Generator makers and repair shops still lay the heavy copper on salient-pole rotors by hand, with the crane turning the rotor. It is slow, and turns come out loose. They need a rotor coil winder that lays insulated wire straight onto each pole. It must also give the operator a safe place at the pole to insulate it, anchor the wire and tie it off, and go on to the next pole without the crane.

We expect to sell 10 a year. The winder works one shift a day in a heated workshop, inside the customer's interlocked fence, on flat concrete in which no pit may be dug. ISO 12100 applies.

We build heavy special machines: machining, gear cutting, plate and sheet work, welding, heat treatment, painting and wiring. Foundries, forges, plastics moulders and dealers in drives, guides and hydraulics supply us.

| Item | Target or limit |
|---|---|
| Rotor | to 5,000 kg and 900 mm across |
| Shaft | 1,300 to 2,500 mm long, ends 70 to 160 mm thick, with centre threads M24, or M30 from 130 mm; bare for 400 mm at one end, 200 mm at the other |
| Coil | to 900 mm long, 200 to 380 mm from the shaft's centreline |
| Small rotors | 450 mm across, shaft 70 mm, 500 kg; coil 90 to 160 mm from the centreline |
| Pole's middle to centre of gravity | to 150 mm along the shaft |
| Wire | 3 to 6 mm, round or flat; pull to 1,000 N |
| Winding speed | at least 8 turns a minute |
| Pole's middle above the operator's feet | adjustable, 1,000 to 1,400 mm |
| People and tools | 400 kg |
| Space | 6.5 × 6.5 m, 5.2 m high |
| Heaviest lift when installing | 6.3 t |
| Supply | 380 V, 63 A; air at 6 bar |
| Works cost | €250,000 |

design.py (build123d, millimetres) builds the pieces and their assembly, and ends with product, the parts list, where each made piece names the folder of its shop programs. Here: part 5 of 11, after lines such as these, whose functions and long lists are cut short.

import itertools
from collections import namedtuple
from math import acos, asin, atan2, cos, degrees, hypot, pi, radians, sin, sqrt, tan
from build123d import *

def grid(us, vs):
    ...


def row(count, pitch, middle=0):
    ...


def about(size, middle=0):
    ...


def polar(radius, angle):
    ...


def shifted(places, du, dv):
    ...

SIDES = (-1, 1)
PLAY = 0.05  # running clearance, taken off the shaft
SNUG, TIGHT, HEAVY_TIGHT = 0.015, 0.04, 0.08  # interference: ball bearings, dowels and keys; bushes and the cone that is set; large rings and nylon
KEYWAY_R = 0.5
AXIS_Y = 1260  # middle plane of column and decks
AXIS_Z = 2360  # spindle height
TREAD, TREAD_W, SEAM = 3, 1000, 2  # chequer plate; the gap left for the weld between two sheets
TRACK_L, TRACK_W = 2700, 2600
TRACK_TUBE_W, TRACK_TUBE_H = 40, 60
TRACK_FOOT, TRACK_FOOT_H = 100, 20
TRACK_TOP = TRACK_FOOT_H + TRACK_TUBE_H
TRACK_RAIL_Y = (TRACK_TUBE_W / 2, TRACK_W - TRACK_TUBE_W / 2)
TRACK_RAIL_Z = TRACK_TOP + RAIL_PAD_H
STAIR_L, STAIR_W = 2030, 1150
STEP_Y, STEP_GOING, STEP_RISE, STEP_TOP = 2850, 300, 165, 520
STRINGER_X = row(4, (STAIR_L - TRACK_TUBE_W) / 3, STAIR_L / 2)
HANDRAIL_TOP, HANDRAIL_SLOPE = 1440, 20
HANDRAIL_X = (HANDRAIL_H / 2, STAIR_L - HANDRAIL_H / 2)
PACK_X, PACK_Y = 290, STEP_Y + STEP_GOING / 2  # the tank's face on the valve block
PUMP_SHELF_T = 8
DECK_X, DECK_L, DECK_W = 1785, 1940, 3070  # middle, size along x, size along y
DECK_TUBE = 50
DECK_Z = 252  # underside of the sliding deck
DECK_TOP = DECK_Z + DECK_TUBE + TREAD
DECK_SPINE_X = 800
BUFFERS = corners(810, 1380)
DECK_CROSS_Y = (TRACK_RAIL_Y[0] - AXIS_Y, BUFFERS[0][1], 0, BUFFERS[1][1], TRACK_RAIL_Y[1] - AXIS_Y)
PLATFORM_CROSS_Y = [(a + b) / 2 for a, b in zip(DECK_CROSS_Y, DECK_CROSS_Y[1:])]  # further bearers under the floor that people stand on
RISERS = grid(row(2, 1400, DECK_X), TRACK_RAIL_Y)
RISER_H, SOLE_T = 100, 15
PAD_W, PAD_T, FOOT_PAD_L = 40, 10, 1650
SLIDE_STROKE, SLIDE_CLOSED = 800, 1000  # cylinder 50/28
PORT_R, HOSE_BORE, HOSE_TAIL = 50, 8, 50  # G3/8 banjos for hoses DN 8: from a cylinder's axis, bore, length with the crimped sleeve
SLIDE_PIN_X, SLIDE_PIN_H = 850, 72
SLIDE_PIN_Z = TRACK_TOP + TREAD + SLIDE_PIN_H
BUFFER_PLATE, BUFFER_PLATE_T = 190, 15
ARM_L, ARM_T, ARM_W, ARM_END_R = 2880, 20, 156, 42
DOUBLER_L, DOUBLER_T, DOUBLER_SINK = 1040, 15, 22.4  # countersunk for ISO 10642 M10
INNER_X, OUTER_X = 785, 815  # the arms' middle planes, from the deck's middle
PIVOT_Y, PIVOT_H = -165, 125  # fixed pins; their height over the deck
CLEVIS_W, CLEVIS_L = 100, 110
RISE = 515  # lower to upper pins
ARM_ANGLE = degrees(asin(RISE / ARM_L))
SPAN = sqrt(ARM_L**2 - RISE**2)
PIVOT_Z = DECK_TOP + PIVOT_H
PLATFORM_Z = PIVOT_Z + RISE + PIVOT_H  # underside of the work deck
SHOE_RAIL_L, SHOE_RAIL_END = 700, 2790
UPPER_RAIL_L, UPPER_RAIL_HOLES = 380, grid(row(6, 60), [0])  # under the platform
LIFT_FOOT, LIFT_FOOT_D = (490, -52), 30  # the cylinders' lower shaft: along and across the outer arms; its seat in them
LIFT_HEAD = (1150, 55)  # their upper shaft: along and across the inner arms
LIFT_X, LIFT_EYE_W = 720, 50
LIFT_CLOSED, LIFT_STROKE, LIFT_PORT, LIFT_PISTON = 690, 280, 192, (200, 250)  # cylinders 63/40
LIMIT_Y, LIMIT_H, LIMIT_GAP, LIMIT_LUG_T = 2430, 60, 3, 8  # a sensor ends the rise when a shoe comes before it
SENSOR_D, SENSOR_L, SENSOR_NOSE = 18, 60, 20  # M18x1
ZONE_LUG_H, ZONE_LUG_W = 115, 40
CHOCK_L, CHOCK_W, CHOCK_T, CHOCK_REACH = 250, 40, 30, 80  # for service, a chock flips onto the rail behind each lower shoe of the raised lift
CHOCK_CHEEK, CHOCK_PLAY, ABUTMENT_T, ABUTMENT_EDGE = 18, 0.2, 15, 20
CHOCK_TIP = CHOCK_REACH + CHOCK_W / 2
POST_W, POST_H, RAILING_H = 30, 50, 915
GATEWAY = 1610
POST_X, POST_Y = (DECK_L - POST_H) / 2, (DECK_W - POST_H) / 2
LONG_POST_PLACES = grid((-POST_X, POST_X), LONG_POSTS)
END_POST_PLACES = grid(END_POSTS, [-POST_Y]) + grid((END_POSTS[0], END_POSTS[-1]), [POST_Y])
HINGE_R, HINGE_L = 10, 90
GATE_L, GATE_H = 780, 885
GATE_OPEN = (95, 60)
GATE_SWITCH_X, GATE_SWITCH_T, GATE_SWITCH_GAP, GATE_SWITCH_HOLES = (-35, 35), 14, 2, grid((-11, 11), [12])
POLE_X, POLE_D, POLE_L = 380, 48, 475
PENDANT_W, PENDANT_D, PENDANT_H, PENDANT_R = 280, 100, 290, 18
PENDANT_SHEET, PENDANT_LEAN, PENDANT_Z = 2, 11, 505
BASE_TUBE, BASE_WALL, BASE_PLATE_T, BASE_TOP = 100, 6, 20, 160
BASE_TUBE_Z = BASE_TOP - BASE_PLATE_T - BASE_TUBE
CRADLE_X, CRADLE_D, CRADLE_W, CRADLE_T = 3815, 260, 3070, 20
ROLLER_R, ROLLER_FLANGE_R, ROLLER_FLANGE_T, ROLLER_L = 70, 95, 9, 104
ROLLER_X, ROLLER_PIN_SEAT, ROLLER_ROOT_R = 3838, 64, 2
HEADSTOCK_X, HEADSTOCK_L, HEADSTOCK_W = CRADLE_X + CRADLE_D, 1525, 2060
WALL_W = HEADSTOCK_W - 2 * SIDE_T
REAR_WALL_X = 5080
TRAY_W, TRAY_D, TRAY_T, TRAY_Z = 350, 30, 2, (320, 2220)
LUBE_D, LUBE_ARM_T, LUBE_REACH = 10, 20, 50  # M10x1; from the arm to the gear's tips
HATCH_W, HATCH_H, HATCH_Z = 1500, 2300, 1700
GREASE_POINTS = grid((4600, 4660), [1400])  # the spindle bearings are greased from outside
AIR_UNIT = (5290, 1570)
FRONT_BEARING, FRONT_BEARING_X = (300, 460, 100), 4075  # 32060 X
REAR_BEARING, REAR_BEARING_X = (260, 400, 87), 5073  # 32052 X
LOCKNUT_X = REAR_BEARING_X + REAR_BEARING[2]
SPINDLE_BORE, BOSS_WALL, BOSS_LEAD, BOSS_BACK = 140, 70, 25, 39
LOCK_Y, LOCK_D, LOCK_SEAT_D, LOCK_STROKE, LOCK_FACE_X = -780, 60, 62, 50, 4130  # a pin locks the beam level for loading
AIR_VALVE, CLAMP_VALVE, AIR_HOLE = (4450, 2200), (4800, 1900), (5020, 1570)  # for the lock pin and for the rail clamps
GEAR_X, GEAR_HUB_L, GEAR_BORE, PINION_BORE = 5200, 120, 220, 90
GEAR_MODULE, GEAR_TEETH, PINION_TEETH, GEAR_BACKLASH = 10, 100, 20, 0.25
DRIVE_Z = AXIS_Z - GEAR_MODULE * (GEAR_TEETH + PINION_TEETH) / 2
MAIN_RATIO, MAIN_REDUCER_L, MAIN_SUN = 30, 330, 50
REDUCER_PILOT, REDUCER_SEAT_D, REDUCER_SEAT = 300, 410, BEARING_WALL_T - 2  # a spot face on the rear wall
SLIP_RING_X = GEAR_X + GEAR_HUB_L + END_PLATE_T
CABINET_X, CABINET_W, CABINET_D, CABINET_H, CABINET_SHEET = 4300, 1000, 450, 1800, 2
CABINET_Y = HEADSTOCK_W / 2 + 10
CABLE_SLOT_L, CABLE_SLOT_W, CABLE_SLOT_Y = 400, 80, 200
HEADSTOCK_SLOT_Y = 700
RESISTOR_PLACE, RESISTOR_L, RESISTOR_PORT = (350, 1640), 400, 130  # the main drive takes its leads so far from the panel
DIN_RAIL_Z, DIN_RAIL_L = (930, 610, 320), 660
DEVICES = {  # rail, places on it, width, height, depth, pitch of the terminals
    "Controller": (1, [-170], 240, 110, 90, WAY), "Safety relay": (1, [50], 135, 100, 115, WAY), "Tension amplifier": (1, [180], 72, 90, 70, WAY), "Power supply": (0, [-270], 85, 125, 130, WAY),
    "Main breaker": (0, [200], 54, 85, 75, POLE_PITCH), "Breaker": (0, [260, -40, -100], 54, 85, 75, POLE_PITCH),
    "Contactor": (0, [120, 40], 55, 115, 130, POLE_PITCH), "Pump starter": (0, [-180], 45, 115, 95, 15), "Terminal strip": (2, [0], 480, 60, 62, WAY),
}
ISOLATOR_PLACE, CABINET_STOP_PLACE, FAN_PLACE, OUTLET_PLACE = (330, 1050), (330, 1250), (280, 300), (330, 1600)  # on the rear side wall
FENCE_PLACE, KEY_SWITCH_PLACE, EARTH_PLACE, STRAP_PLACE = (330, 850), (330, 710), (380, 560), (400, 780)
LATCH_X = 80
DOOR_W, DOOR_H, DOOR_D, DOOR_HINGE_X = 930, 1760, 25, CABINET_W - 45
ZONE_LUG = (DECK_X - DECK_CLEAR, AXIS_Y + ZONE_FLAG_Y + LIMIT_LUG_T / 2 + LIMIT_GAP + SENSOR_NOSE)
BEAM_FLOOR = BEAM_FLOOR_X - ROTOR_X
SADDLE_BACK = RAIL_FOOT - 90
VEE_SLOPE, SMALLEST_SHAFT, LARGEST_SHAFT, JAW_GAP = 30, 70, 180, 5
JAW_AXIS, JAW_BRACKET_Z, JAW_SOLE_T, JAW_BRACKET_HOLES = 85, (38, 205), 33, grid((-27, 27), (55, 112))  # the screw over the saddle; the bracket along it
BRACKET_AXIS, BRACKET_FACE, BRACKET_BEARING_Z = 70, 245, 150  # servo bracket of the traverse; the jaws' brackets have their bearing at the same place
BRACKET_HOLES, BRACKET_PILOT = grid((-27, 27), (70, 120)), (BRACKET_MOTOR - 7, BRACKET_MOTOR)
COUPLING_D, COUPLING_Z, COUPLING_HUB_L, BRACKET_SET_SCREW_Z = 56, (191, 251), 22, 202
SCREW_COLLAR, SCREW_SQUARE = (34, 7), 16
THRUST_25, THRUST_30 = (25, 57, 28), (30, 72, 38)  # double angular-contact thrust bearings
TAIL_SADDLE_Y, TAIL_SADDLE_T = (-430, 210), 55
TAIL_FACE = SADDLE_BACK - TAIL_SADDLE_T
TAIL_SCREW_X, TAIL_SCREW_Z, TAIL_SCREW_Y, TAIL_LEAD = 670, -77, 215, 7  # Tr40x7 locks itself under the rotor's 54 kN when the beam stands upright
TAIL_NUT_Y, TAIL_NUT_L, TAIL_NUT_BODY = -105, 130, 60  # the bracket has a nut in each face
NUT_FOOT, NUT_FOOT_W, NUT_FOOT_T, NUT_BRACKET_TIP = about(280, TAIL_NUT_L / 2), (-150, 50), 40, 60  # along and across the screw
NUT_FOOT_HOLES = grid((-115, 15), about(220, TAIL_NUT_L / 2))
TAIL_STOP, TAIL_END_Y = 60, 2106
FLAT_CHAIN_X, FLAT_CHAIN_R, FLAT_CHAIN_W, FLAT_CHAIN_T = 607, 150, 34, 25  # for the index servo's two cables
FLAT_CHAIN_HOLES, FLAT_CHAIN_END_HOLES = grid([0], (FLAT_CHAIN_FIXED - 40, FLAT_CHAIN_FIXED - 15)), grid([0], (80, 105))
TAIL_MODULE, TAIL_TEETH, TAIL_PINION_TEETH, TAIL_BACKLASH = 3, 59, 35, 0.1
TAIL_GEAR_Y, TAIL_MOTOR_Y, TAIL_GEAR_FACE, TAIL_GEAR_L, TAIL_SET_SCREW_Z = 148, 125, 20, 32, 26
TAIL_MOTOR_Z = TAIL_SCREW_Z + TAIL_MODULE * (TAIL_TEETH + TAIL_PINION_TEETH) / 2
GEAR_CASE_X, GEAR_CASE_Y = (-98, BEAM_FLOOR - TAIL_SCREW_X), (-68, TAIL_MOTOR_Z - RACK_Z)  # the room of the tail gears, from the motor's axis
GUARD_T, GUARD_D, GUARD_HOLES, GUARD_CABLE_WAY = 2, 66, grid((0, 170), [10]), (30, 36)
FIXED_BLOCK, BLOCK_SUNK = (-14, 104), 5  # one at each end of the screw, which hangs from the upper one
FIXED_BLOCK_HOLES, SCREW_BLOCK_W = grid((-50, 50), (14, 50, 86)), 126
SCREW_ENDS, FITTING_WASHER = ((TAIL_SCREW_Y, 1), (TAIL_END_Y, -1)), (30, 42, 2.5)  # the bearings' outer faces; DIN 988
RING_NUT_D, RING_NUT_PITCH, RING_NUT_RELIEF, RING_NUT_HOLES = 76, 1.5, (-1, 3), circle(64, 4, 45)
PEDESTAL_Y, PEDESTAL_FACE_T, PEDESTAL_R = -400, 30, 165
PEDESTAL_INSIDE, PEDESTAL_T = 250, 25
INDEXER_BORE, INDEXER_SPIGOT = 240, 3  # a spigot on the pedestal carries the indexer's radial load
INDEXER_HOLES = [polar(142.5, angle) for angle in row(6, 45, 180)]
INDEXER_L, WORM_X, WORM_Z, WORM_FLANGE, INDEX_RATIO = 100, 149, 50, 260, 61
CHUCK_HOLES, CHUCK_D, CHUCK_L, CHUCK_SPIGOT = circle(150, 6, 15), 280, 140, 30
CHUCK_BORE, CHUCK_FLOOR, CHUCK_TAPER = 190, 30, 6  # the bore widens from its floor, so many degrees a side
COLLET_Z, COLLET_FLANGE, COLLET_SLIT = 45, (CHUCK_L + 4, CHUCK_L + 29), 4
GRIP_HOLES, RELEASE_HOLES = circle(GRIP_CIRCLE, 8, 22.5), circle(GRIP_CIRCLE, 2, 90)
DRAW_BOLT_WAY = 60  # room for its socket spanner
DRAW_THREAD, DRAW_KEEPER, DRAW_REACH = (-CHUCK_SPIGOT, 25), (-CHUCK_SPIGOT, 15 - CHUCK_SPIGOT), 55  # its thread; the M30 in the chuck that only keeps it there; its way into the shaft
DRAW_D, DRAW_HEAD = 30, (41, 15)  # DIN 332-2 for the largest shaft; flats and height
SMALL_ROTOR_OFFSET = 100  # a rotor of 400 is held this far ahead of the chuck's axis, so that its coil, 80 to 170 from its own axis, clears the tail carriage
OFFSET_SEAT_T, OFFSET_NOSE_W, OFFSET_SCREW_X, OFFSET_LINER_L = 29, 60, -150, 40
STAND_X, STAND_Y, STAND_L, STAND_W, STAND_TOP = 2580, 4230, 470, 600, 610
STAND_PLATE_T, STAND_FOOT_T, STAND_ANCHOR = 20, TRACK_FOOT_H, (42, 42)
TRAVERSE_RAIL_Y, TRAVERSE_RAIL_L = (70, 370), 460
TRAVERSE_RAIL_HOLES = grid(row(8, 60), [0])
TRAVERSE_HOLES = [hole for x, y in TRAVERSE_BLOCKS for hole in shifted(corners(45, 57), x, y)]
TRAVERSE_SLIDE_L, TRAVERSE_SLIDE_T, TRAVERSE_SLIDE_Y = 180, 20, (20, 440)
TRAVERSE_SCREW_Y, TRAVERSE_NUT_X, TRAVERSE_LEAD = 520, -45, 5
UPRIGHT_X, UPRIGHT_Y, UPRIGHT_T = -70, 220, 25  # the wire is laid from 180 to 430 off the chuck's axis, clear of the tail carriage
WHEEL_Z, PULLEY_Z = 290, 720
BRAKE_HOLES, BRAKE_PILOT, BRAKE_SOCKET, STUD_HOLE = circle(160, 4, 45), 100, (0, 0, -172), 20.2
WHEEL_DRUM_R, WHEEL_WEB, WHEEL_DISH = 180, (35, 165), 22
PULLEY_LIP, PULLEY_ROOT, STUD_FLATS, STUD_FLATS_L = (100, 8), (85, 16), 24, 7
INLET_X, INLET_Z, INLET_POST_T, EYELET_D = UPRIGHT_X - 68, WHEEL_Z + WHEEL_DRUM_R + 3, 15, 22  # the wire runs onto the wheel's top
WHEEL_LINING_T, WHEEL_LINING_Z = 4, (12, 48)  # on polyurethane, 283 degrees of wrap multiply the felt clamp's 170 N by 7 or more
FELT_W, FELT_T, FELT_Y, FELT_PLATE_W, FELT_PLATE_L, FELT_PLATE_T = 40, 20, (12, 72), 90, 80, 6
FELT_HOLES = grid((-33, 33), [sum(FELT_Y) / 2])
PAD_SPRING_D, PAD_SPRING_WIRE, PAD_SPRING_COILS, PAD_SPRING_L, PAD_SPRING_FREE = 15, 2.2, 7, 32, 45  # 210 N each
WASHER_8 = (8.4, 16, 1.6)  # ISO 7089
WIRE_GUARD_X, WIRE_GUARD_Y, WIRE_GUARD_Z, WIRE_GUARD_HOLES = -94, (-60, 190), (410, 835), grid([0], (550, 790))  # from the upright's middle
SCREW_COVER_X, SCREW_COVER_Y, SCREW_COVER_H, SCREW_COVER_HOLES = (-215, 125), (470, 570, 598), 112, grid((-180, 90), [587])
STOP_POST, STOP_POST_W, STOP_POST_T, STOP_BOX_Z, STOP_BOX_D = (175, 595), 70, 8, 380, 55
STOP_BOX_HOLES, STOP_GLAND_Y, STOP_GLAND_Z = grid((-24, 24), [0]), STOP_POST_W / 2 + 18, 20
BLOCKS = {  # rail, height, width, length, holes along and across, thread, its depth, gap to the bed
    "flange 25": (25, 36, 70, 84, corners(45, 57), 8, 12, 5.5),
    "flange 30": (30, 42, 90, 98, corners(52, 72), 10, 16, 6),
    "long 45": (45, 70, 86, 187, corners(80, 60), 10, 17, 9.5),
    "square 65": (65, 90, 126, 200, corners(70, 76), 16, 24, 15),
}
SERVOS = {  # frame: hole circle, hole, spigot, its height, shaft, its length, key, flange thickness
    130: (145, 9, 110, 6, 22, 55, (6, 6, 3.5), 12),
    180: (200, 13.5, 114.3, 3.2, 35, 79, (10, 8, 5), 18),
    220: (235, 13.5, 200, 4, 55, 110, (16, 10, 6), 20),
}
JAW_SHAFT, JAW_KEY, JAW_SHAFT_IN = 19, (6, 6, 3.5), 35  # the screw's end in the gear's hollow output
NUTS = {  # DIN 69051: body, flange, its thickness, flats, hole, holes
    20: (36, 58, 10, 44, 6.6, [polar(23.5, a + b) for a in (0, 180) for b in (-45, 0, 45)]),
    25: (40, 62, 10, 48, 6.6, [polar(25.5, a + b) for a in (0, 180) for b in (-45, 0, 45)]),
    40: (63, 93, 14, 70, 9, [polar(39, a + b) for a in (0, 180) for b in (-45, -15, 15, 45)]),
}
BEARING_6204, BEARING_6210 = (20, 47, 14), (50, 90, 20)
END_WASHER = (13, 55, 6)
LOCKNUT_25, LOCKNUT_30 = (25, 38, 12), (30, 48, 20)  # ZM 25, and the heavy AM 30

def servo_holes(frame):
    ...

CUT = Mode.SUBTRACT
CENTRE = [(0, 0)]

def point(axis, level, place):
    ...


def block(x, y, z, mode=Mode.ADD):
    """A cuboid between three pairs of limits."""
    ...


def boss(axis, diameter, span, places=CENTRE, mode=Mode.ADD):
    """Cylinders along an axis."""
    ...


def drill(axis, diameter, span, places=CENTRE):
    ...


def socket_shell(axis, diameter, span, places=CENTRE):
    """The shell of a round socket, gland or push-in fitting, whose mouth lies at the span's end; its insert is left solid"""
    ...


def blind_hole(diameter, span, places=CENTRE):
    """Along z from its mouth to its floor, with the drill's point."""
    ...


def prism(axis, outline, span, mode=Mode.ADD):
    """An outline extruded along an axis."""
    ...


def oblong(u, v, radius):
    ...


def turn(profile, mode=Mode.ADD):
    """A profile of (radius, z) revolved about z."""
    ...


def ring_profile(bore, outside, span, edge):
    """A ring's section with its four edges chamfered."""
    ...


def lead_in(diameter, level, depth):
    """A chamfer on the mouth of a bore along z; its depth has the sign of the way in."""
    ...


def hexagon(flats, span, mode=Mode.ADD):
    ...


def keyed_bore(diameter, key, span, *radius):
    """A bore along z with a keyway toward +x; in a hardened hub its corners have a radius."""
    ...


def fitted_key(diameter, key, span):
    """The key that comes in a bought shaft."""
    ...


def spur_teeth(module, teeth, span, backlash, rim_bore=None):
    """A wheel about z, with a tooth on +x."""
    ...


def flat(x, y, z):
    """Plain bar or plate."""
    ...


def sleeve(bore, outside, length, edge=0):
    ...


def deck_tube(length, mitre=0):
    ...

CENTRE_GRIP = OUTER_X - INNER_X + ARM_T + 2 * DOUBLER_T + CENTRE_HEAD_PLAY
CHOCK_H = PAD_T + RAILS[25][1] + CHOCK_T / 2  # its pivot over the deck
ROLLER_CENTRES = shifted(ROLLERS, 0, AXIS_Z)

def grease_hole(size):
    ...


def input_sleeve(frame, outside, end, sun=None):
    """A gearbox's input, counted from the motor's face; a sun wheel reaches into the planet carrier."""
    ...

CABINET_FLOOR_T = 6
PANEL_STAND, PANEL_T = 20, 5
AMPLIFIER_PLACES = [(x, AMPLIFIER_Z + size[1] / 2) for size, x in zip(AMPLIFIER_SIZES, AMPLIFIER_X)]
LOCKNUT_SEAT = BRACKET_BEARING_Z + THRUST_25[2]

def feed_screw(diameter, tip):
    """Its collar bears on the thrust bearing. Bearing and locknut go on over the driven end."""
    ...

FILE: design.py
def make_coupling():
    """An Oldham coupling; its two hubs and the solid disc between them are drawn as one piece"""
    start, end = COUPLING_Z
    with BuildPart() as coupling:
        boss("Z", COUPLING_D, COUPLING_Z)
        with Locations([(0, 0, start + COUPLING_HUB_L), (0, 0, end - COUPLING_HUB_L)]):
            add(sleeve(COUPLING_D - 4, COUPLING_D + 2, 1), mode=CUT)
        block(about(SCREW_SQUARE), about(SCREW_SQUARE), (start, start + COUPLING_HUB_L), CUT)
        keyed_bore(SERVOS[130][4], SERVOS[130][6], (end - COUPLING_HUB_L, end))
        drill("X", 6, (-COUPLING_D, 0), [(0, BRACKET_SET_SCREW_Z)])
    return coupling.part


def make_jaw_screw():
    end = JAW_BRACKET_Z[1] + JAW_SHAFT_IN
    with BuildPart() as screw:
        feed_screw(24, 4)
        boss("Z", JAW_SHAFT - PLAY, (LOCKNUT_SEAT, end))
        fitted_key(JAW_SHAFT, JAW_KEY, (end - 38, end - 2))
    return screw.part


# ---- Tail carriage, its screw and the pole indexer
TAIL_GEAR_BORE, TAIL_GEAR_KEY = SERVOS[130][4], SERVOS[130][6]
SCREW_BLOCK_SOLE, SCREW_BLOCK_TOP, BLOCK_SCREW_GRIP = BEAM_FLOOR + BLOCK_SUNK - TAIL_SCREW_X, -50, 42


TAIL_JOURNAL = TAIL_END_Y - TAIL_SCREW_Y - THRUST_30[2] - FITTING_WASHER[2]
TAIL_SCREW_TIP = TAIL_END_Y - TAIL_SCREW_Y + LOCKNUT_30[2] + 4


def make_tail_screw():
    """Along z from the fixed bearing's outer face. At each end a locknut clamps the inner ring on a shoulder with 70 kN, more than the 59 kN
    that hang on the screw, so its thread feels only a fifth to a third of the changing load. A washer is ground until both blocks bear on their pockets' inner walls."""
    gear = TAIL_GEAR_Y - TAIL_SCREW_Y
    with BuildPart() as screw:
        boss("Z", TAIL_GEAR_BORE, (gear, 0))
        boss("Z", THRUST_30[0], (gear + TAIL_GEAR_L, TAIL_SCREW_TIP))
        boss("Z", 40, (THRUST_30[2], TAIL_JOURNAL))
        fitted_key(TAIL_GEAR_BORE, TAIL_GEAR_KEY, (gear + 2, gear + TAIL_GEAR_L - 2))
    return screw.part


def make_fixed_block():
    with BuildPart() as housing:
        block((SCREW_BLOCK_TOP, SCREW_BLOCK_SOLE), about(SCREW_BLOCK_W), FIXED_BLOCK)
        drill("X", 13.5, (SCREW_BLOCK_TOP, SCREW_BLOCK_SOLE), FIXED_BLOCK_HOLES)
        drill("X", 20, (SCREW_BLOCK_TOP, SCREW_BLOCK_SOLE - BLOCK_SCREW_GRIP), FIXED_BLOCK_HOLES)
        drill("Z", THRUST_30[1] - 14, FIXED_BLOCK)
        drill("Z", THRUST_30[1] - SNUG, (0, THRUST_30[2]))
        drill("Z", RING_NUT_D, (FIXED_BLOCK[0], 0))
        drill("Z", RING_NUT_D + 0.5, RING_NUT_RELIEF)
    return housing.part


def make_ring_nut():  # clamps the fixed bearing's outer ring
    with BuildPart() as nut:
        turn(ring_profile(54, RING_NUT_D, (FIXED_BLOCK[0], 0), 1))
        blind_hole(5, (FIXED_BLOCK[0], FIXED_BLOCK[0] + 6), RING_NUT_HOLES)  # for a pin spanner
    return nut.part


def hub_gear(teeth):
    with BuildPart() as gear:
        spur_teeth(TAIL_MODULE, teeth, (0, TAIL_GEAR_FACE), TAIL_BACKLASH)
        turn([(0, 0), (27, 0), (27, TAIL_GEAR_FACE), (24, TAIL_GEAR_FACE, 1), (24, TAIL_GEAR_L - 1), (23, TAIL_GEAR_L), (0, TAIL_GEAR_L)])
        keyed_bore(TAIL_GEAR_BORE, TAIL_GEAR_KEY, (0, TAIL_GEAR_L), KEYWAY_R)
        lead_in(TAIL_GEAR_BORE, 0, 1)
        lead_in(TAIL_GEAR_BORE, TAIL_GEAR_L, -1)
        drill("X", 6, (0, 24), [(0, TAIL_SET_SCREW_Z)])
    return gear.part


def make_tail_gear():
    return hub_gear(TAIL_TEETH)


def make_tail_pinion():
    return hub_gear(TAIL_PINION_TEETH)


def gear_case_notch(span):
    """The index servo's cables pass in the corner of the beam's back and rib."""
    block(*[(end - size, end) for (_, end), size in zip((GEAR_CASE_X, GEAR_CASE_Y), GUARD_CABLE_WAY)], span, CUT)


def make_tail_motor_plate():  # servo 130 input
    with BuildPart() as plate:
        block(GEAR_CASE_X, GEAR_CASE_Y, (0, 20))
        gear_case_notch((0, 20))
        drill("Z", SERVOS[130][2], (0, 20))
        drill("Z", 8, (0, 20), servo_holes(130))
        drill("X", 6, (GEAR_CASE_X[0], GEAR_CASE_X[0] + 14), GUARD_HOLES)
    return plate.part


def make_gear_guard():
    """With the motor plate and the beam's back and rib it shuts the tail gears in."""
    t, (front, floor), (top, rib) = GUARD_T, GEAR_CASE_X, GEAR_CASE_Y
    wall, slot = (GUARD_D, GUARD_D + t), THRUST_30[0] + 4

    def angle(flange, end):
        return [(flange - t, 0), (flange, 0), (flange, wall[0], t), (end, wall[0]), (end, wall[1]), (flange - t, wall[1], 2 * t)]

    with BuildPart() as guard:
        prism("Y", angle(front, floor - 1), (top + 2 * t, rib - 1))
        prism("X", angle(top, rib - 1), (front + 2 * t, floor - 1))
        drill("Z", slot, wall, [(0, TAIL_MOTOR_Z - TAIL_SCREW_Z)])
        block((0, floor), about(slot, TAIL_MOTOR_Z - TAIL_SCREW_Z), wall, CUT)
        gear_case_notch(wall)
        drill("X", 6.6, (front - t, front), GUARD_HOLES)
    return guard.part


def make_tail_stop():
    return flat((-TAIL_STOP, 0), (-TAIL_STOP, 0), about(TAIL_STOP))


NUT_SOLE, NUT_FILLET = SADDLE_BACK - TAIL_SCREW_X, 20


def nut_bracket_outline(stock=0):
    foot, middle = NUT_SOLE + NUT_FOOT_T + stock, TAIL_NUT_L / 2
    half = [(NUT_SOLE - stock, NUT_FOOT[0] - stock), (foot, NUT_FOOT[0] - stock), (foot, -stock, NUT_FILLET), (NUT_BRACKET_TIP, -stock)]
    return half + [(x, 2 * middle - z, *radius) for x, z, *radius in reversed(half)]


def make_tail_nut_bracket():  # nut housing 40
    """It is bolted, not welded: its load reverses at each turn of the beam. The second nut's flange is faced at fitting until the pair has no backlash."""
    with BuildPart() as bracket:
        prism("Y", nut_bracket_outline(), NUT_FOOT_W)
        drill("Z", NUTS[40][0], (0, TAIL_NUT_L))
        for span in ((0, 24), (TAIL_NUT_L - 24, TAIL_NUT_L)):
            drill("Z", 8, span, NUTS[40][5])
        drill("X", 22, (NUT_SOLE, NUT_SOLE + NUT_FOOT_T), NUT_FOOT_HOLES)
        drill("Y", 6, (NUT_FOOT_W[0], NUT_FOOT_W[0] + 12), shifted(FLAT_CHAIN_END_HOLES, FLAT_CHAIN_X - TAIL_SCREW_X, 0))
    return bracket.part


PEDESTAL_BACK = PEDESTAL_Y + PEDESTAL_FACE_T
PEDESTAL_WEBS = ((TAIL_FACE - 13, 160), (-25, -335)), ((TAIL_FACE - 23, -220), (290, -342))  # from the saddle to the face plate


def make_pedestal_plate():
    with BuildPart() as plate:
        prism("Z", [(TAIL_FACE, PEDESTAL_BACK), (TAIL_FACE, TAIL_SADDLE_Y[1] - 10), (-60, PEDESTAL_BACK + 40), (-60, PEDESTAL_BACK)], about(PEDESTAL_T))
    return plate.part


def pedestal_web(start, end, notch=0):
    length = round(hypot(end[0] - start[0], end[1] - start[1]))
    with BuildPart() as web:
        block((0, length), about(20), about(PEDESTAL_INSIDE))
        if notch:
            prism("Y", oblong(about(2 * notch, length), about(DRAW_BOLT_WAY), 25), about(20), CUT)
    return web.part


def make_outer_web():
    return pedestal_web(*PEDESTAL_WEBS[0], notch=90)


def make_inner_web():
    return pedestal_web(*PEDESTAL_WEBS[1])


def make_pedestal_face():
    with BuildPart() as plate:
        boss("Z", 2 * PEDESTAL_R, (-PEDESTAL_FACE_T, 0))
        block((0, 305), about(2 * PEDESTAL_R), (-PEDESTAL_FACE_T, 0))
        boss("Z", INDEXER_BORE, (0, INDEXER_SPIGOT))
        drill("Z", 12, (-PEDESTAL_FACE_T, 0), INDEXER_HOLES)
        drill("Z", DRAW_BOLT_WAY, (-PEDESTAL_FACE_T, INDEXER_SPIGOT))
    return plate.part


def make_indexer_case():  # slewing worm gearbox with a servo 180 input
    worm = [(WORM_X, WORM_Z)]
    with BuildPart() as case:
        boss("Z", 320, (0, INDEXER_L - 10))
        boss("Y", 96, (-WORM_FLANGE, 150), worm)
        block(about(180, WORM_X), (-WORM_FLANGE, 20 - WORM_FLANGE), about(180, WORM_Z))
        drill("Z", INDEXER_BORE + 2 * PLAY, (0, INDEXER_L))
        drill("Z", 250 + 2 * PLAY, (8, 20))
        drill("Y", 56 + 2 * PLAY, (-WORM_FLANGE, 130), worm)
        block((100, WORM_X), about(80), about(30, WORM_Z), CUT)
        drill("Y", SERVOS[180][2], (-WORM_FLANGE, 4 - WORM_FLANGE), worm)
        drill("Y", 12, (-WORM_FLANGE, 20 - WORM_FLANGE), shifted(servo_holes(180), *worm[0]))
        drill("Z", 13.5, (0, INDEXER_L), INDEXER_HOLES)
        drill("Z", 20, (40, INDEXER_L), INDEXER_HOLES)
    return case.part


def make_indexer_ring():
    with BuildPart() as ring:
        boss("Z", INDEXER_BORE, (4, INDEXER_L))
        boss("Z", 250, (8 + PLAY, 20 - PLAY))
        drill("Z", 100, (4, INDEXER_L))
        drill("Z", 16, (INDEXER_L - 32, INDEXER_L), CHUCK_HOLES)
    return ring.part


def make_indexer_worm():
    return input_sleeve(180, 56, WORM_FLANGE + 129)


def chuck_taper(z):
    return (CHUCK_BORE / 2 + (z - CHUCK_FLOOR) * tan(radians(CHUCK_TAPER)), z)


def make_chuck():
    r, spigot = CHUCK_D / 2, 50 - PLAY / 2
    with BuildPart() as pot:
        turn([(0, -CHUCK_SPIGOT), (spigot - 1, -CHUCK_SPIGOT), (spigot, 1 - CHUCK_SPIGOT), (spigot, 0), (r - 2, 0), (r, 2), (r, CHUCK_L - 2), (r - 2, CHUCK_L),
              chuck_taper(CHUCK_L), (*chuck_taper(CHUCK_FLOOR), 3), (0, CHUCK_FLOOR)])
        drill("Z", 30, DRAW_KEEPER)
        drill("Z", 32, (DRAW_KEEPER[1], CHUCK_FLOOR))
        drill("Z", 17.5, (0, CHUCK_FLOOR), CHUCK_HOLES)
        drill("Z", 26, (13, CHUCK_FLOOR), CHUCK_HOLES)
        drill("Z", 12, (CHUCK_L - 30, CHUCK_L), GRIP_HOLES)
    return pot.part


def make_collet():
    """A slit taper bush: eight screws draw it into the chuck, where it centres the shaft and grips it all round; two press it out again.
    One is bored for each shaft end; this is the largest."""
    bore, r, (under, top) = LARGEST_SHAFT / 2, CHUCK_D / 2, COLLET_FLANGE
    with BuildPart() as collet:
        turn([(bore, COLLET_Z), chuck_taper(COLLET_Z), (*chuck_taper(under), 2), (r, under), (r, top - 2), (r - 2, top), (bore + 4, top), (bore, top - 4)])
        drill("Z", 13.5, COLLET_FLANGE, GRIP_HOLES)
        drill("Z", 12, COLLET_FLANGE, RELEASE_HOLES)
        block((0, CHUCK_D), about(COLLET_SLIT), (COLLET_Z, top), CUT)
    return collet.part


def make_draw_bolt():
    """A second, positive hold behind the collet, parked in the chuck's floor. It runs out of that thread before it meets the shaft's DIN 332-2 centre thread.
    It is changed with the collet: for shafts under 130 its tip is M24."""
    (start, tip), head, r = DRAW_THREAD, DRAW_KEEPER[0] - DRAW_REACH, DRAW_D / 2
    with BuildPart() as bolt:
        turn([(0, head - 1), (r, head - 1), (r, head), (12.5, head, 1), (12.5, start - 6), (r, start), (r, tip - 3), (r - 3, tip), (0, tip)])
        hexagon(DRAW_HEAD[0], (head - DRAW_HEAD[1], head))
    return bolt.part


def offset_seat_outline():
    r, neck = CHUCK_D / 2, 2 * OFFSET_SCREW_X + PEDESTAL_R
    half = [(-PEDESTAL_R, OFFSET_NOSE_W / 2), (neck, OFFSET_NOSE_W / 2), (neck + 15, OFFSET_NOSE_W), (20, r), (r, r, 100)]
    return [(x, -y, *radius) for x, y, *radius in half] + half[::-1]


def offset_seat_slit():
    return oblong((-PEDESTAL_R - 10, 20), about(COLLET_SLIT), 1.5)


def make_offset_seat():
    """It takes the collet's place, on four of its screws, and pinches the shaft end of a small rotor, which butts on the chuck's face.
    The indexer then stands still: the rotor, 600 kg at most, is turned to its next pole by hand with the pinch bolt eased."""
    through, pinch = (0, OFFSET_SEAT_T), [(OFFSET_SCREW_X, OFFSET_SEAT_T / 2)]
    with BuildPart() as seat:
        prism("Z", offset_seat_outline(), through)
        drill("Z", SMALLEST_SHAFT, through, [(-SMALL_ROTOR_OFFSET, 0)])
        drill("Z", 13.5, through, [hole for hole in GRIP_HOLES if hole[0] > 0])
        drill("Y", 13.5, (0, OFFSET_NOSE_W / 2), pinch)
        drill("Y", 12, (-OFFSET_NOSE_W / 2, 0), pinch)
        prism("Z", offset_seat_slit(), through, CUT)
    return seat.part


# ---- Wire stand; x is counted from the table's middle, z from its top
TRAVERSE_SEAT = BLOCKS["flange 25"][1]
TRAVERSE_BRACKET_X = STAND_L / 2 - BRACKET_FACE


def make_stand_foot():
    with BuildPart() as foot:
        block(about(130), about(130), (0, STAND_FOOT_T))
        drill("Z", 14, (0, STAND_FOOT_T), [STAND_ANCHOR])
    return foot.part


def make_stand_leg():
    return deck_tube(STAND_TOP - STAND_PLATE_T - DECK_TUBE - STAND_FOOT_T)


def make_stand_side():
    return deck_tube(STAND_L, 45)


def make_stand_end():
    return deck_tube(STAND_W, 45)


def make_stand_table():  # rail bed 25
    through = (-STAND_PLATE_T, 0)
    with BuildPart() as table:
        block(about(STAND_L), (0, STAND_W), through)
        drill("Z", 6, through, [(x, y) for x, _ in TRAVERSE_RAIL_HOLES for y in TRAVERSE_RAIL_Y])
        drill("Z", 12, through, [(TRAVERSE_BRACKET_X + z, TRAVERSE_SCREW_Y + y) for y, z in BRACKET_HOLES])
        drill("Z", 6, through, SCREW_COVER_HOLES)
    return table.part


def make_traverse_stop():
    return flat(about(15), about(120), (0, 50))


def make_traverse_slide():  # flange block 25 table
    with BuildPart() as slide:
        block(about(TRAVERSE_SLIDE_L), TRAVERSE_SLIDE_Y, (0, TRAVERSE_SLIDE_T))
        drill("Z", 9, (0, TRAVERSE_SLIDE_T), TRAVERSE_HOLES)
    return slide.part


def make_traverse_nut_bracket():  # nut housing 25
    edge, under = TRAVERSE_SLIDE_Y[1] - TRAVERSE_SCREW_Y, TRAVERSE_SEAT - BRACKET_AXIS
    with BuildPart() as bracket:
        prism("Z", [(edge, under), (40, under, 6), (40, 32, 6), (edge - 20, 32, 6), (edge - 20, under + TRAVERSE_SLIDE_T), (edge, under + TRAVERSE_SLIDE_T)], (0, 30))
        drill("Z", 8, (0, 30), [(edge, under + TRAVERSE_SLIDE_T)])  # clears the slide's edge
        drill("Z", NUTS[25][0], (0, 30))
        drill("Z", 6, (0, 30), NUTS[25][5])
    return bracket.part


def make_traverse_screw():
    with BuildPart() as screw:
        feed_screw(25, -180)
        block(about(SCREW_SQUARE), about(SCREW_SQUARE), (LOCKNUT_SEAT, COUPLING_Z[0] + COUPLING_HUB_L - 1))
    return screw.part


def make_upright():
    foot, back, (low, top) = TRAVERSE_SEAT + TRAVERSE_SLIDE_T, WIRE_GUARD_Y[1], WIRE_GUARD_Z
    with BuildPart() as plate:
        prism("X", [(-105, foot), (105, foot), (105, WHEEL_Z + 40, 30), (back, low), (back, top), (-45, top, 30), (-105, WHEEL_Z + 100, 50)], about(UPRIGHT_T))
        drill("Y", 6, (back - 14, back), WIRE_GUARD_HOLES)
        drill("X", BRAKE_PILOT, about(UPRIGHT_T), [(0, WHEEL_Z)])
        drill("X", 11, about(UPRIGHT_T), shifted(BRAKE_HOLES, 0, WHEEL_Z))
        drill("X", STUD_HOLE, about(UPRIGHT_T), [(0, PULLEY_Z)])
    return plate.part


def make_inlet_post():
    foot, head = grid(about(40, -UPRIGHT_X), [TRAVERSE_SEAT + TRAVERSE_SLIDE_T - INLET_Z]), EYELET_D / 2 + INLET_POST_T
    with BuildPart() as post:
        prism("Y", foot + [(head, 0), (head, head, 20), (-head, head, 20), (-head, 0)], (-INLET_POST_T, 0))
        drill("Y", EYELET_D + 0.3, (-INLET_POST_T, 0))
    return post.part


def make_wire_eyelet():
    with BuildPart() as eyelet:
        turn([(6, -INLET_POST_T - 1, 3), (EYELET_D / 2, -INLET_POST_T - 1), (EYELET_D / 2, 0), (15, 0), (15, 5, 2), (6, 5, 5)])
    return eyelet.part


def make_felt_pad():
    return flat(about(FELT_W), FELT_Y, (0, FELT_T))


def make_felt_plate():
    """Two sprung felt pads brake the wire ahead of the eyelet, so that it grips the wheel. The lower pad's plate is welded to the inlet post."""
    with BuildPart() as plate:
        prism("Z", oblong(about(FELT_PLATE_W), (0, FELT_PLATE_L), 6), (FELT_T, FELT_T + FELT_PLATE_T))
        drill("Z", 9, (FELT_T, FELT_T + FELT_PLATE_T), FELT_HOLES)
    return plate.part


def make_pad_spring():
    return sleeve(PAD_SPRING_D - 2 * PAD_SPRING_WIRE, PAD_SPRING_D, PAD_SPRING_L)


def make_pad_washer():
    return sleeve(*WASHER_8)


def make_wire_guard():
    """With the upright it shuts in the nips where the wire runs onto wheel and pulley."""
    t, side, edge, (front, back), (low, top) = GUARD_T, WIRE_GUARD_X, UPRIGHT_T / 2, WIRE_GUARD_Y, WIRE_GUARD_Z

    def angle(start, flange):
        return [(side - t, start), (side, start), (side, flange, t), (edge, flange), (edge, flange + t), (side - t, flange + t, 2 * t)]

    with BuildPart() as guard:
        prism("Z", angle(front, back), (low, top - 2 * t))
        prism("Y", angle(low, top), (0, back - 2 * t))
        drill("Y", 16, (back, back + t), [(INLET_X - UPRIGHT_X, INLET_Z)])
        drill("Y", 6.6, (back, back + t), WIRE_GUARD_HOLES)
    return guard.part


def make_screw_cover():
    t, (eave, wall, toe), top = GUARD_T, SCREW_COVER_Y, SCREW_COVER_H
    with BuildPart() as cover:
        prism("X", [(toe, 0), (toe, t), (wall + t, t, t), (wall + t, top, 2 * t), (eave, top), (eave, top - t), (wall, top - t, t), (wall, 0, 2 * t)], SCREW_COVER_X)
        drill("Z", 6.6, (0, t), SCREW_COVER_HOLES)
    return cover.part


def make_stop_post():
    with BuildPart() as post:
        block(about(STOP_POST_W), (-STOP_POST_T, 0), (0, STOP_BOX_Z + STOP_POST_W / 2))
        drill("Y", 4.5, (-STOP_POST_T, 0), shifted(STOP_BOX_HOLES, 0, STOP_BOX_Z))
    return post.part


def make_stop_box():  # it is drawn in one piece with its lid
    with BuildPart() as box:
        prism("Z", oblong(about(STOP_POST_W), about(STOP_POST_W), 6), (0, STOP_BOX_D))
        prism("Z", oblong(about(36), about(STOP_POST_W - 6), 4), (3, STOP_BOX_D - 14), CUT)
        boss("Y", 18, (STOP_POST_W / 2, STOP_GLAND_Y), [(0, STOP_GLAND_Z)])  # cable gland
        drill("Y", 6.5, (0, STOP_GLAND_Y), [(0, STOP_GLAND_Z)])
        drill("Z", 22, (STOP_BOX_D - 14, STOP_BOX_D))
        drill("Z", 4, (0, 12), STOP_BOX_HOLES)
    return box.part


WHEEL_SEAT, WHEEL_W = 42, 60
KEY_35 = (10, 8, 5)


def make_brake_case():
    with BuildPart() as case:
        turn([(22.55, 5), (50, 5), (50, 0), (110, 0), (170, -25), (170, -135), (110, -160), (0, -160), (0, -120), (70.05, -120), (70.05, -30), (22.55, -30)])
        socket_shell("Z", 18, (-160, BRAKE_SOCKET[2]))
        drill("Z", 10, (-22, 0), BRAKE_HOLES)
    return case.part


def make_brake_shaft():
    end = WHEEL_SEAT + WHEEL_W - 1
    with BuildPart() as shaft:
        turn([(0, PLAY - 120), (70, PLAY - 120), (70, -30 - PLAY), (22.5, -30 - PLAY), (22.5, WHEEL_SEAT), (17.5, WHEEL_SEAT), (17.5, end), (0, end)])
        fitted_key(35, KEY_35, (WHEEL_SEAT + 4, end - 4))
        drill("Z", 12, (end - 28, end))
    return shaft.part


def make_wheel_washer():
    return sleeve(*END_WASHER)

def make_tension_wheel():
    (hub, rim), lip = WHEEL_WEB, WHEEL_DRUM_R + 15
    half = [(hub, 0), (hub, WHEEL_DISH), (rim, WHEEL_DISH), (rim, 0), (lip, 0), (lip, 5), (WHEEL_DRUM_R, WHEEL_LINING_Z[0]), (WHEEL_DRUM_R - WHEEL_LINING_T, WHEEL_LINING_Z[0])]
    with BuildPart() as wheel:
        turn([(0, 0)] + half + [(r, WHEEL_W - z) for r, z in reversed(half)] + [(0, WHEEL_W)])
        keyed_bore(35, KEY_35, (0, WHEEL_W))
    return wheel.part


def make_wheel_lining():
    return sleeve(2 * (WHEEL_DRUM_R - WHEEL_LINING_T + PLAY), 2 * WHEEL_DRUM_R, WHEEL_LINING_Z[1] - WHEEL_LINING_Z[0])


PULLEY_W = 40
PULLEY_SEAT = WHEEL_SEAT + (WHEEL_W - PULLEY_W) / 2


def make_guide_pulley():
    """The ring between its two bearings holds it both ways, however the nylon swells."""
    seat, width = (BEARING_6204[1] - HEAVY_TIGHT) / 2, BEARING_6204[2]
    half = [(20, width), (seat, width), (seat, 0), (PULLEY_LIP[0], 0), PULLEY_LIP, PULLEY_ROOT]
    with BuildPart() as pulley:
        turn(half + [(r, PULLEY_W - z) for r, z in reversed(half)])
    return pulley.part


def make_pulley_stud():
    head = PULLEY_SEAT + PULLEY_W
    with BuildPart() as stud:
        turn([(0, -30), (8.5, -30), (10, -28), (10, head), (14, head), (14, head + 9), (13, head + 10), (0, head + 10)])
        for side in SIDES:
            block((side * STUD_FLATS / 2, side * 15), about(30), (head + 10 - STUD_FLATS_L, head + 10), CUT)  # spanner flats
    return stud.part


def make_pulley_collar():
    return sleeve(STUD_HOLE, 28, PULLEY_SEAT - UPRIGHT_T)


def make_pulley_spacer():
    return sleeve(STUD_HOLE, 28, PULLEY_W - 2 * BEARING_6204[2])


# ---- Placing
X, Y, Z = Vector(1, 0, 0), Vector(0, 1, 0), Vector(0, 0, 1)
WAYS = {"+X": X, "-X": -X, "+Y": Y, "-Y": -Y, "+Z": Z, "-Z": -Z}


def at(origin, way=Z, side=None):
    """The piece's z along way, its x along side."""
    return Location(Plane(origin, x_dir=(Y if abs(way.X) > 0.9 else X) if side is None else side, z_dir=way))


def lay(origin, along, across):
    """The piece's x along, its y across."""
    return at(origin, along.cross(across), along)


def heads(way, level, places):
    """Fasteners whose heads look that way."""
    return [at(point(way[1], level, place), WAYS[way]) for place in places]


def mounts(way, level, along, places):
    """Tie mounts on a face that looks that way, for cables that run along that direction."""
    return [at(point(way[1], level, place), WAYS[way], along.cross(WAYS[way])) for place in places]


def within(frames, places):
    return [frame * place for frame in (frames if isinstance(frames, list) else [frames]) for place in places]


def sides_along_x(x, y, z):
    return [lay((x[0], y[0], z), X, Y), lay((x[0], y[1], z), X, -Y)]


def sides_along_y(x, y, z):
    return [lay((x[0], y[0], z), Y, X), lay((x[1], y[0], z), Y, -X)]


def spot(frame, x=0, y=0, z=0):
    return [round(v, 3) for v in (frame * Pos(x, y, z)).position]


def heading(frame):
    return [round(v, 6) for v in frame.z_axis.direction]


# Track and stairs
TRACK_MID = TRACK_FOOT_H + TRACK_TUBE_H / 2
STAIR_Y = (TRACK_W, TRACK_W + STAIR_W)
TRACK_FEET = [Pos(x, y) for x, y in grid(row(3, (TRACK_L - TRACK_FOOT) / 2, TRACK_L / 2), about(TRACK_W - TRACK_FOOT, TRACK_W / 2))]
ANCHOR_FEET = TRACK_FEET[-1:] + [Pos(x, STAIR_Y[1] - TRACK_FOOT / 2) for x in about(STAIR_L - TRACK_FOOT, STAIR_L / 2)]
TRACK_RAILS = [Pos(TRACK_L / 2, y, TRACK_RAIL_Z) for y in TRACK_RAIL_Y]
STRINGERS = [Pos(x - TRACK_TUBE_W / 2, STEP_Y, 0) for x in STRINGER_X]
HANDRAILS = [Pos(x, STEP_Y, 0) for x in HANDRAIL_X]
DOWNSTAIRS = Vector(0, *polar(1, -HANDRAIL_SLOPE))
PACK = Pos(PACK_X, PACK_Y, TRACK_TOP + PUMP_SHELF_T)
RAM_FOOT = Pos(SLIDE_PIN_X, AXIS_Y, SLIDE_PIN_Z - SLIDE_PIN_H)
RAM_HEAD = at((SLIDE_PIN_X + SLIDE_CLOSED + SLIDE_STROKE, AXIS_Y, SLIDE_PIN_Z + SLIDE_PIN_H), -Z, -X)
SLIDE_BARREL = at((SLIDE_PIN_X, AXIS_Y, SLIDE_PIN_Z), X, -Z)

# Decks and scissor
DECK, PLATFORM = Pos(DECK_X, AXIS_Y, DECK_Z), Pos(DECK_X, AXIS_Y, PLATFORM_Z)
DECK_SIDES = sides_along_y(about(DECK_L), about(DECK_W), DECK_TUBE / 2)
DECK_ENDS = sides_along_x(about(DECK_L), about(DECK_W), DECK_TUBE / 2)
DECK_SPINES = [lay((s * DECK_SPINE_X - DECK_TUBE / 2, DECK_TUBE - DECK_W / 2, DECK_TUBE / 2), Y, X) for s in SIDES]
DECK_CROSSES, PLATFORM_CROSSES = ([lay((DECK_TUBE / 2 - DECK_SPINE_X, y - DECK_TUBE / 2, DECK_TUBE / 2), X, Y) for y in places] for places in (DECK_CROSS_Y, PLATFORM_CROSS_Y))
SOLES = [Pos(x, y, DECK_Z - RISER_H - SOLE_T) for x, y in RISERS]
BUFFER_SEATS = [Pos(DECK_X + x, AXIS_Y + y, DECK_TOP + BUFFER_PLATE_T) for x, y in BUFFERS]
CROSSING = Pos(DECK_X, PIVOT_Y + SPAN / 2, PIVOT_Z + RISE / 2)
INNER, OUTER = CROSSING * Rot(ARM_ANGLE, 0, 0), CROSSING * Rot(-ARM_ANGLE, 0, 0)


def pivots(arm_x, y, z, way):
    """Frames at two pins in line: x outward, z away from the deck that carries them."""
    return [at((DECK_X + s * arm_x, y, z), way, s * X) for s in SIDES]


def outward(x, places=CENTRE, way=1):
    """On both sides of the lift, with z looking outward (or inward)."""
    return [at((s * x, y, z), s * way * X) for s in SIDES for y, z in places]


LOWER_FEET, UPPER_FEET = pivots(INNER_X, PIVOT_Y, PIVOT_Z, Z), pivots(OUTER_X, PIVOT_Y, PIVOT_Z + RISE, -Z)
SHOES = pivots(OUTER_X, PIVOT_Y + SPAN, PIVOT_Z, Z) + pivots(INNER_X, PIVOT_Y + SPAN, PIVOT_Z + RISE, -Z)
FEET = LOWER_FEET + UPPER_FEET
SHOE_RAILS = [at((DECK_X + s * OUTER_X, SHOE_RAIL_END - SHOE_RAIL_L / 2, DECK_TOP + PAD_T), Z, Y) for s in SIDES]
UPPER_RAILS = [at((DECK_X + s * INNER_X, SHOE_RAIL_END - UPPER_RAIL_L / 2, PLATFORM_Z - PAD_T), -Z, Y) for s in SIDES]
LIFT_LIMIT = at((DECK_X + OUTER_X - CLEVIS_W / 2 - LIMIT_GAP - SENSOR_NOSE, LIMIT_Y, DECK_TOP + LIMIT_H), X)
DECK_ZONE = at((*ZONE_LUG, TRACK_TOP + TREAD + ZONE_LUG_H), -Y)
CHOCK_PIVOTS = [Pos(DECK_X + s * (OUTER_X - CHOCK_REACH), AXIS_Y + DECK_W / 2, DECK_TOP + CHOCK_H) for s in SIDES]
CHOCK_SWING = 180 + degrees(asin(CHOCK_H / hypot(CHOCK_TIP, CHOCK_T / 2)) - atan2(CHOCK_T / 2, CHOCK_TIP))  # from the tread, where it is parked, onto the rail
CHOCKS = [pivot * at((0, -CHOCK_PLAY, 0), -Y, s * X) * Rot(0, 0, s * CHOCK_SWING) for s, pivot in zip(SIDES, CHOCK_PIVOTS)]
FOOT_PADS = [Pos(DECK_X + s * x, AXIS_Y - DECK_W / 2, z) for x, z in ((INNER_X, DECK_TOP), (OUTER_X, PLATFORM_Z - PAD_T)) for s in SIDES]
LIFT_LINE = (INNER * Pos(0, *LIFT_HEAD)).position - (OUTER * Pos(0, *LIFT_FOOT)).position
LIFT_BARRELS = [at((OUTER * Pos(s * LIFT_X, *LIFT_FOOT)).position, LIFT_LINE.normalized()) for s in SIDES]
LIFT_INLETS = within(LIFT_BARRELS, [at((20, -PORT_R, LIFT_PORT), X, Z)])
CENTRE_PINS = within(OUTER, outward(OUTER_X + ARM_T / 2 + DOUBLER_T - CENTRE_GRIP))
RAILING = PLATFORM * Pos(0, 0, DECK_TUBE + TREAD)
RAIL_MID = RAILING_H - POST_W / 2
POSTS = [lay((x, y - POST_W / 2, -TREAD), Z, Y) for x, y in LONG_POST_PLACES] + [lay((x - POST_W / 2, y, -TREAD), Z, X) for x, y in END_POST_PLACES]
GATE_POSTS = [RAILING * at((s * (GATEWAY / 2 - HINGE_R), DECK_W / 2 - POST_H - HINGE_R, RAILING_H - GATE_H / 2), -s * Z, -s * X) for s in SIDES]
GATE_SWINGS = [post * Rot(0, 0, -angle) for post, angle in zip(GATE_POSTS, GATE_OPEN)]
GATES = within(GATE_SWINGS, [Pos(HINGE_R, HINGE_R + POST_H / 2, -GATE_H / 2)])
GATE_BOLTS = [gate * Pos(GATE_L - 2, POST_H / 2, z) for gate, z in zip(GATES, (GATE_H - POST_W / 2, POST_W / 2))]
SILL = RAILING * Pos(0, DECK_W / 2, 0)
GATE_SWITCHES = within(SILL, [Pos(GATE_SWITCH_X[0], -GATE_SWITCH_T, 0) * Rot(0, 0, 180), Pos(GATE_SWITCH_X[1], 0, 0)])  # their sockets look outward
POLE = RAILING * Pos(POLE_X, -POST_Y, RAILING_H)
PENDANT = POLE * Pos(0, 0, PENDANT_Z) * Rot(PENDANT_LEAN, 0, 0)
PENDANT_FACE = PENDANT_D / 2 + PENDANT_SHEET

# Column
COLUMN = Pos(0, AXIS_Y, 0)
BASE_MID = BASE_TUBE_Z + BASE_TUBE / 2
CRADLE, HEADSTOCK = Pos(CRADLE_X, AXIS_Y, 0), Pos(HEADSTOCK_X, AXIS_Y, 0)
CRADLE_HALVES = [CRADLE * Pos(CRADLE_D / 2, 0, 0) * Rot(0, 0, angle) for angle in (0, 180)]
ROLLER_AXES = [COLUMN * at((0, y, z), X) for y, z in ROLLER_CENTRES]
ROLLER_BEARINGS = within(ROLLER_AXES, [Pos(0, 0, ROLLER_X + z) for z in (0, ROLLER_L - BEARING_6210[2])])
SPINDLE = at((0, AXIS_Y, AXIS_Z), X)
MAIN_DRIVE = at((REAR_WALL_X + REDUCER_SEAT, AXIS_Y, DRIVE_Z), X)
MAIN_OUTPUT = MAIN_DRIVE * Rot(0, 0, 180 / PINION_TEETH)
MAIN_MOTOR = MAIN_DRIVE * Pos(0, 0, -MAIN_REDUCER_L)
SLIP_RING = at((SLIP_RING_X, AXIS_Y, AXIS_Z), X, Z)
HATCH = HEADSTOCK * Pos(HEADSTOCK_L, 0, HATCH_Z)
AIR = Pos(AIR_UNIT[0], AXIS_Y - HEADSTOCK_W / 2, AIR_UNIT[1])
FRONT_SEAT, REAR_SEAT = SPINDLE * Pos(0, 0, FRONT_BEARING_X), SPINDLE * at((0, 0, LOCKNUT_X), -Z, -X)
SPINDLE_SEATS = ((FRONT_SEAT, FRONT_BEARING), (REAR_SEAT, REAR_BEARING))
FRONT_MOUTH, REAR_MOUTH = within([FRONT_SEAT, REAR_SEAT], heads("-Z", -BOSS_LEAD, CENTRE))
GREASE_INLETS = [seat * Pos(*grease_hole(size)[0], size[2] + BOSS_BACK) for seat, size in SPINDLE_SEATS]
GREASE_FEEDS = within(COLUMN, heads("+Y", -WALL_W / 2, GREASE_POINTS))
LUBE = at((GEAR_X + GEAR_HUB_L / 2, AXIS_Y - GEAR_MODULE * (GEAR_TEETH + 2) / 2 - LUBE_REACH, AXIS_Z), Y)
LOCK = at((LOCK_FACE_X, AXIS_Y + LOCK_Y, AXIS_Z), -X)
VALVE, SECOND_VALVE = (Pos(x, AXIS_Y - WALL_W / 2, z) for x, z in (AIR_VALVE, CLAMP_VALVE))
CABINET = Pos(CABINET_X, AXIS_Y + CABINET_Y, BASE_TOP)
DOOR = CABINET * Pos(DOOR_HINGE_X, CABINET_D + DOOR_D + HINGE_R, CABINET_H / 2)
PANEL = CABINET * Pos(0, CABINET_SHEET + PANEL_STAND + PANEL_T, 0)
AMPLIFIERS = [PANEL * Pos(x, 0, z) for x, z in AMPLIFIER_PLACES]
RESISTOR = PANEL * Pos(RESISTOR_PLACE[0], 0, RESISTOR_PLACE[1])
WIRING = PANEL * Pos(CABINET_W / 2, 0, 0)
DIN_RAILS = [PANEL * Pos(CABINET_W / 2, 0, z) for z in DIN_RAIL_Z]
DEVICE_SEATS = {name: [DIN_RAILS[rail] * Pos(x, 0, 0) for x in places] for name, (rail, places, *_) in DEVICES.items()}
ISOLATOR, CABINET_STOP, FAN, OUTLET, FENCE, KEY_SWITCH = within(CABINET, heads("+X", CABINET_W, (ISOLATOR_PLACE, CABINET_STOP_PLACE, FAN_PLACE, OUTLET_PLACE, FENCE_PLACE, KEY_SWITCH_PLACE)))
LATCH = CABINET * at((LATCH_X, CABINET_D + DOOR_D, CABINET_H / 2), Y, -X)
MAINS_PLUG = at((5250, 3800, 55), X)
DOOR_HINGES = [DOOR * at((0, 0, z), Z, -X) for z in row(3, 700)]
DOOR_FACE = DOOR * Pos(-HINGE_R - DOOR_W / 2, -HINGE_R, 0)
EARTH_STUDS = [CABINET * at((CABINET_W - CABINET_SHEET, *EARTH_PLACE), -X, Z), DOOR_FACE * at((DOOR_W / 2 - 110, -CABINET_SHEET, EARTH_PLACE[1] - CABINET_H / 2), -Y, Z)]
STRAP_STUD = CABINET * at((CABINET_W - CABINET_SHEET, *STRAP_PLACE), -X, Z)
ENTRY = CABINET * Pos(CABINET_W / 2, CABLE_SLOT_Y, CABINET_FLOOR_T)
TRAY = COLUMN * Pos(REAR_WALL_X - TRAY_W / 2, HEADSTOCK_SLOT_Y + 12, 0)

# Beam and carriages
BEAM = Pos(0, AXIS_Y, AXIS_Z)
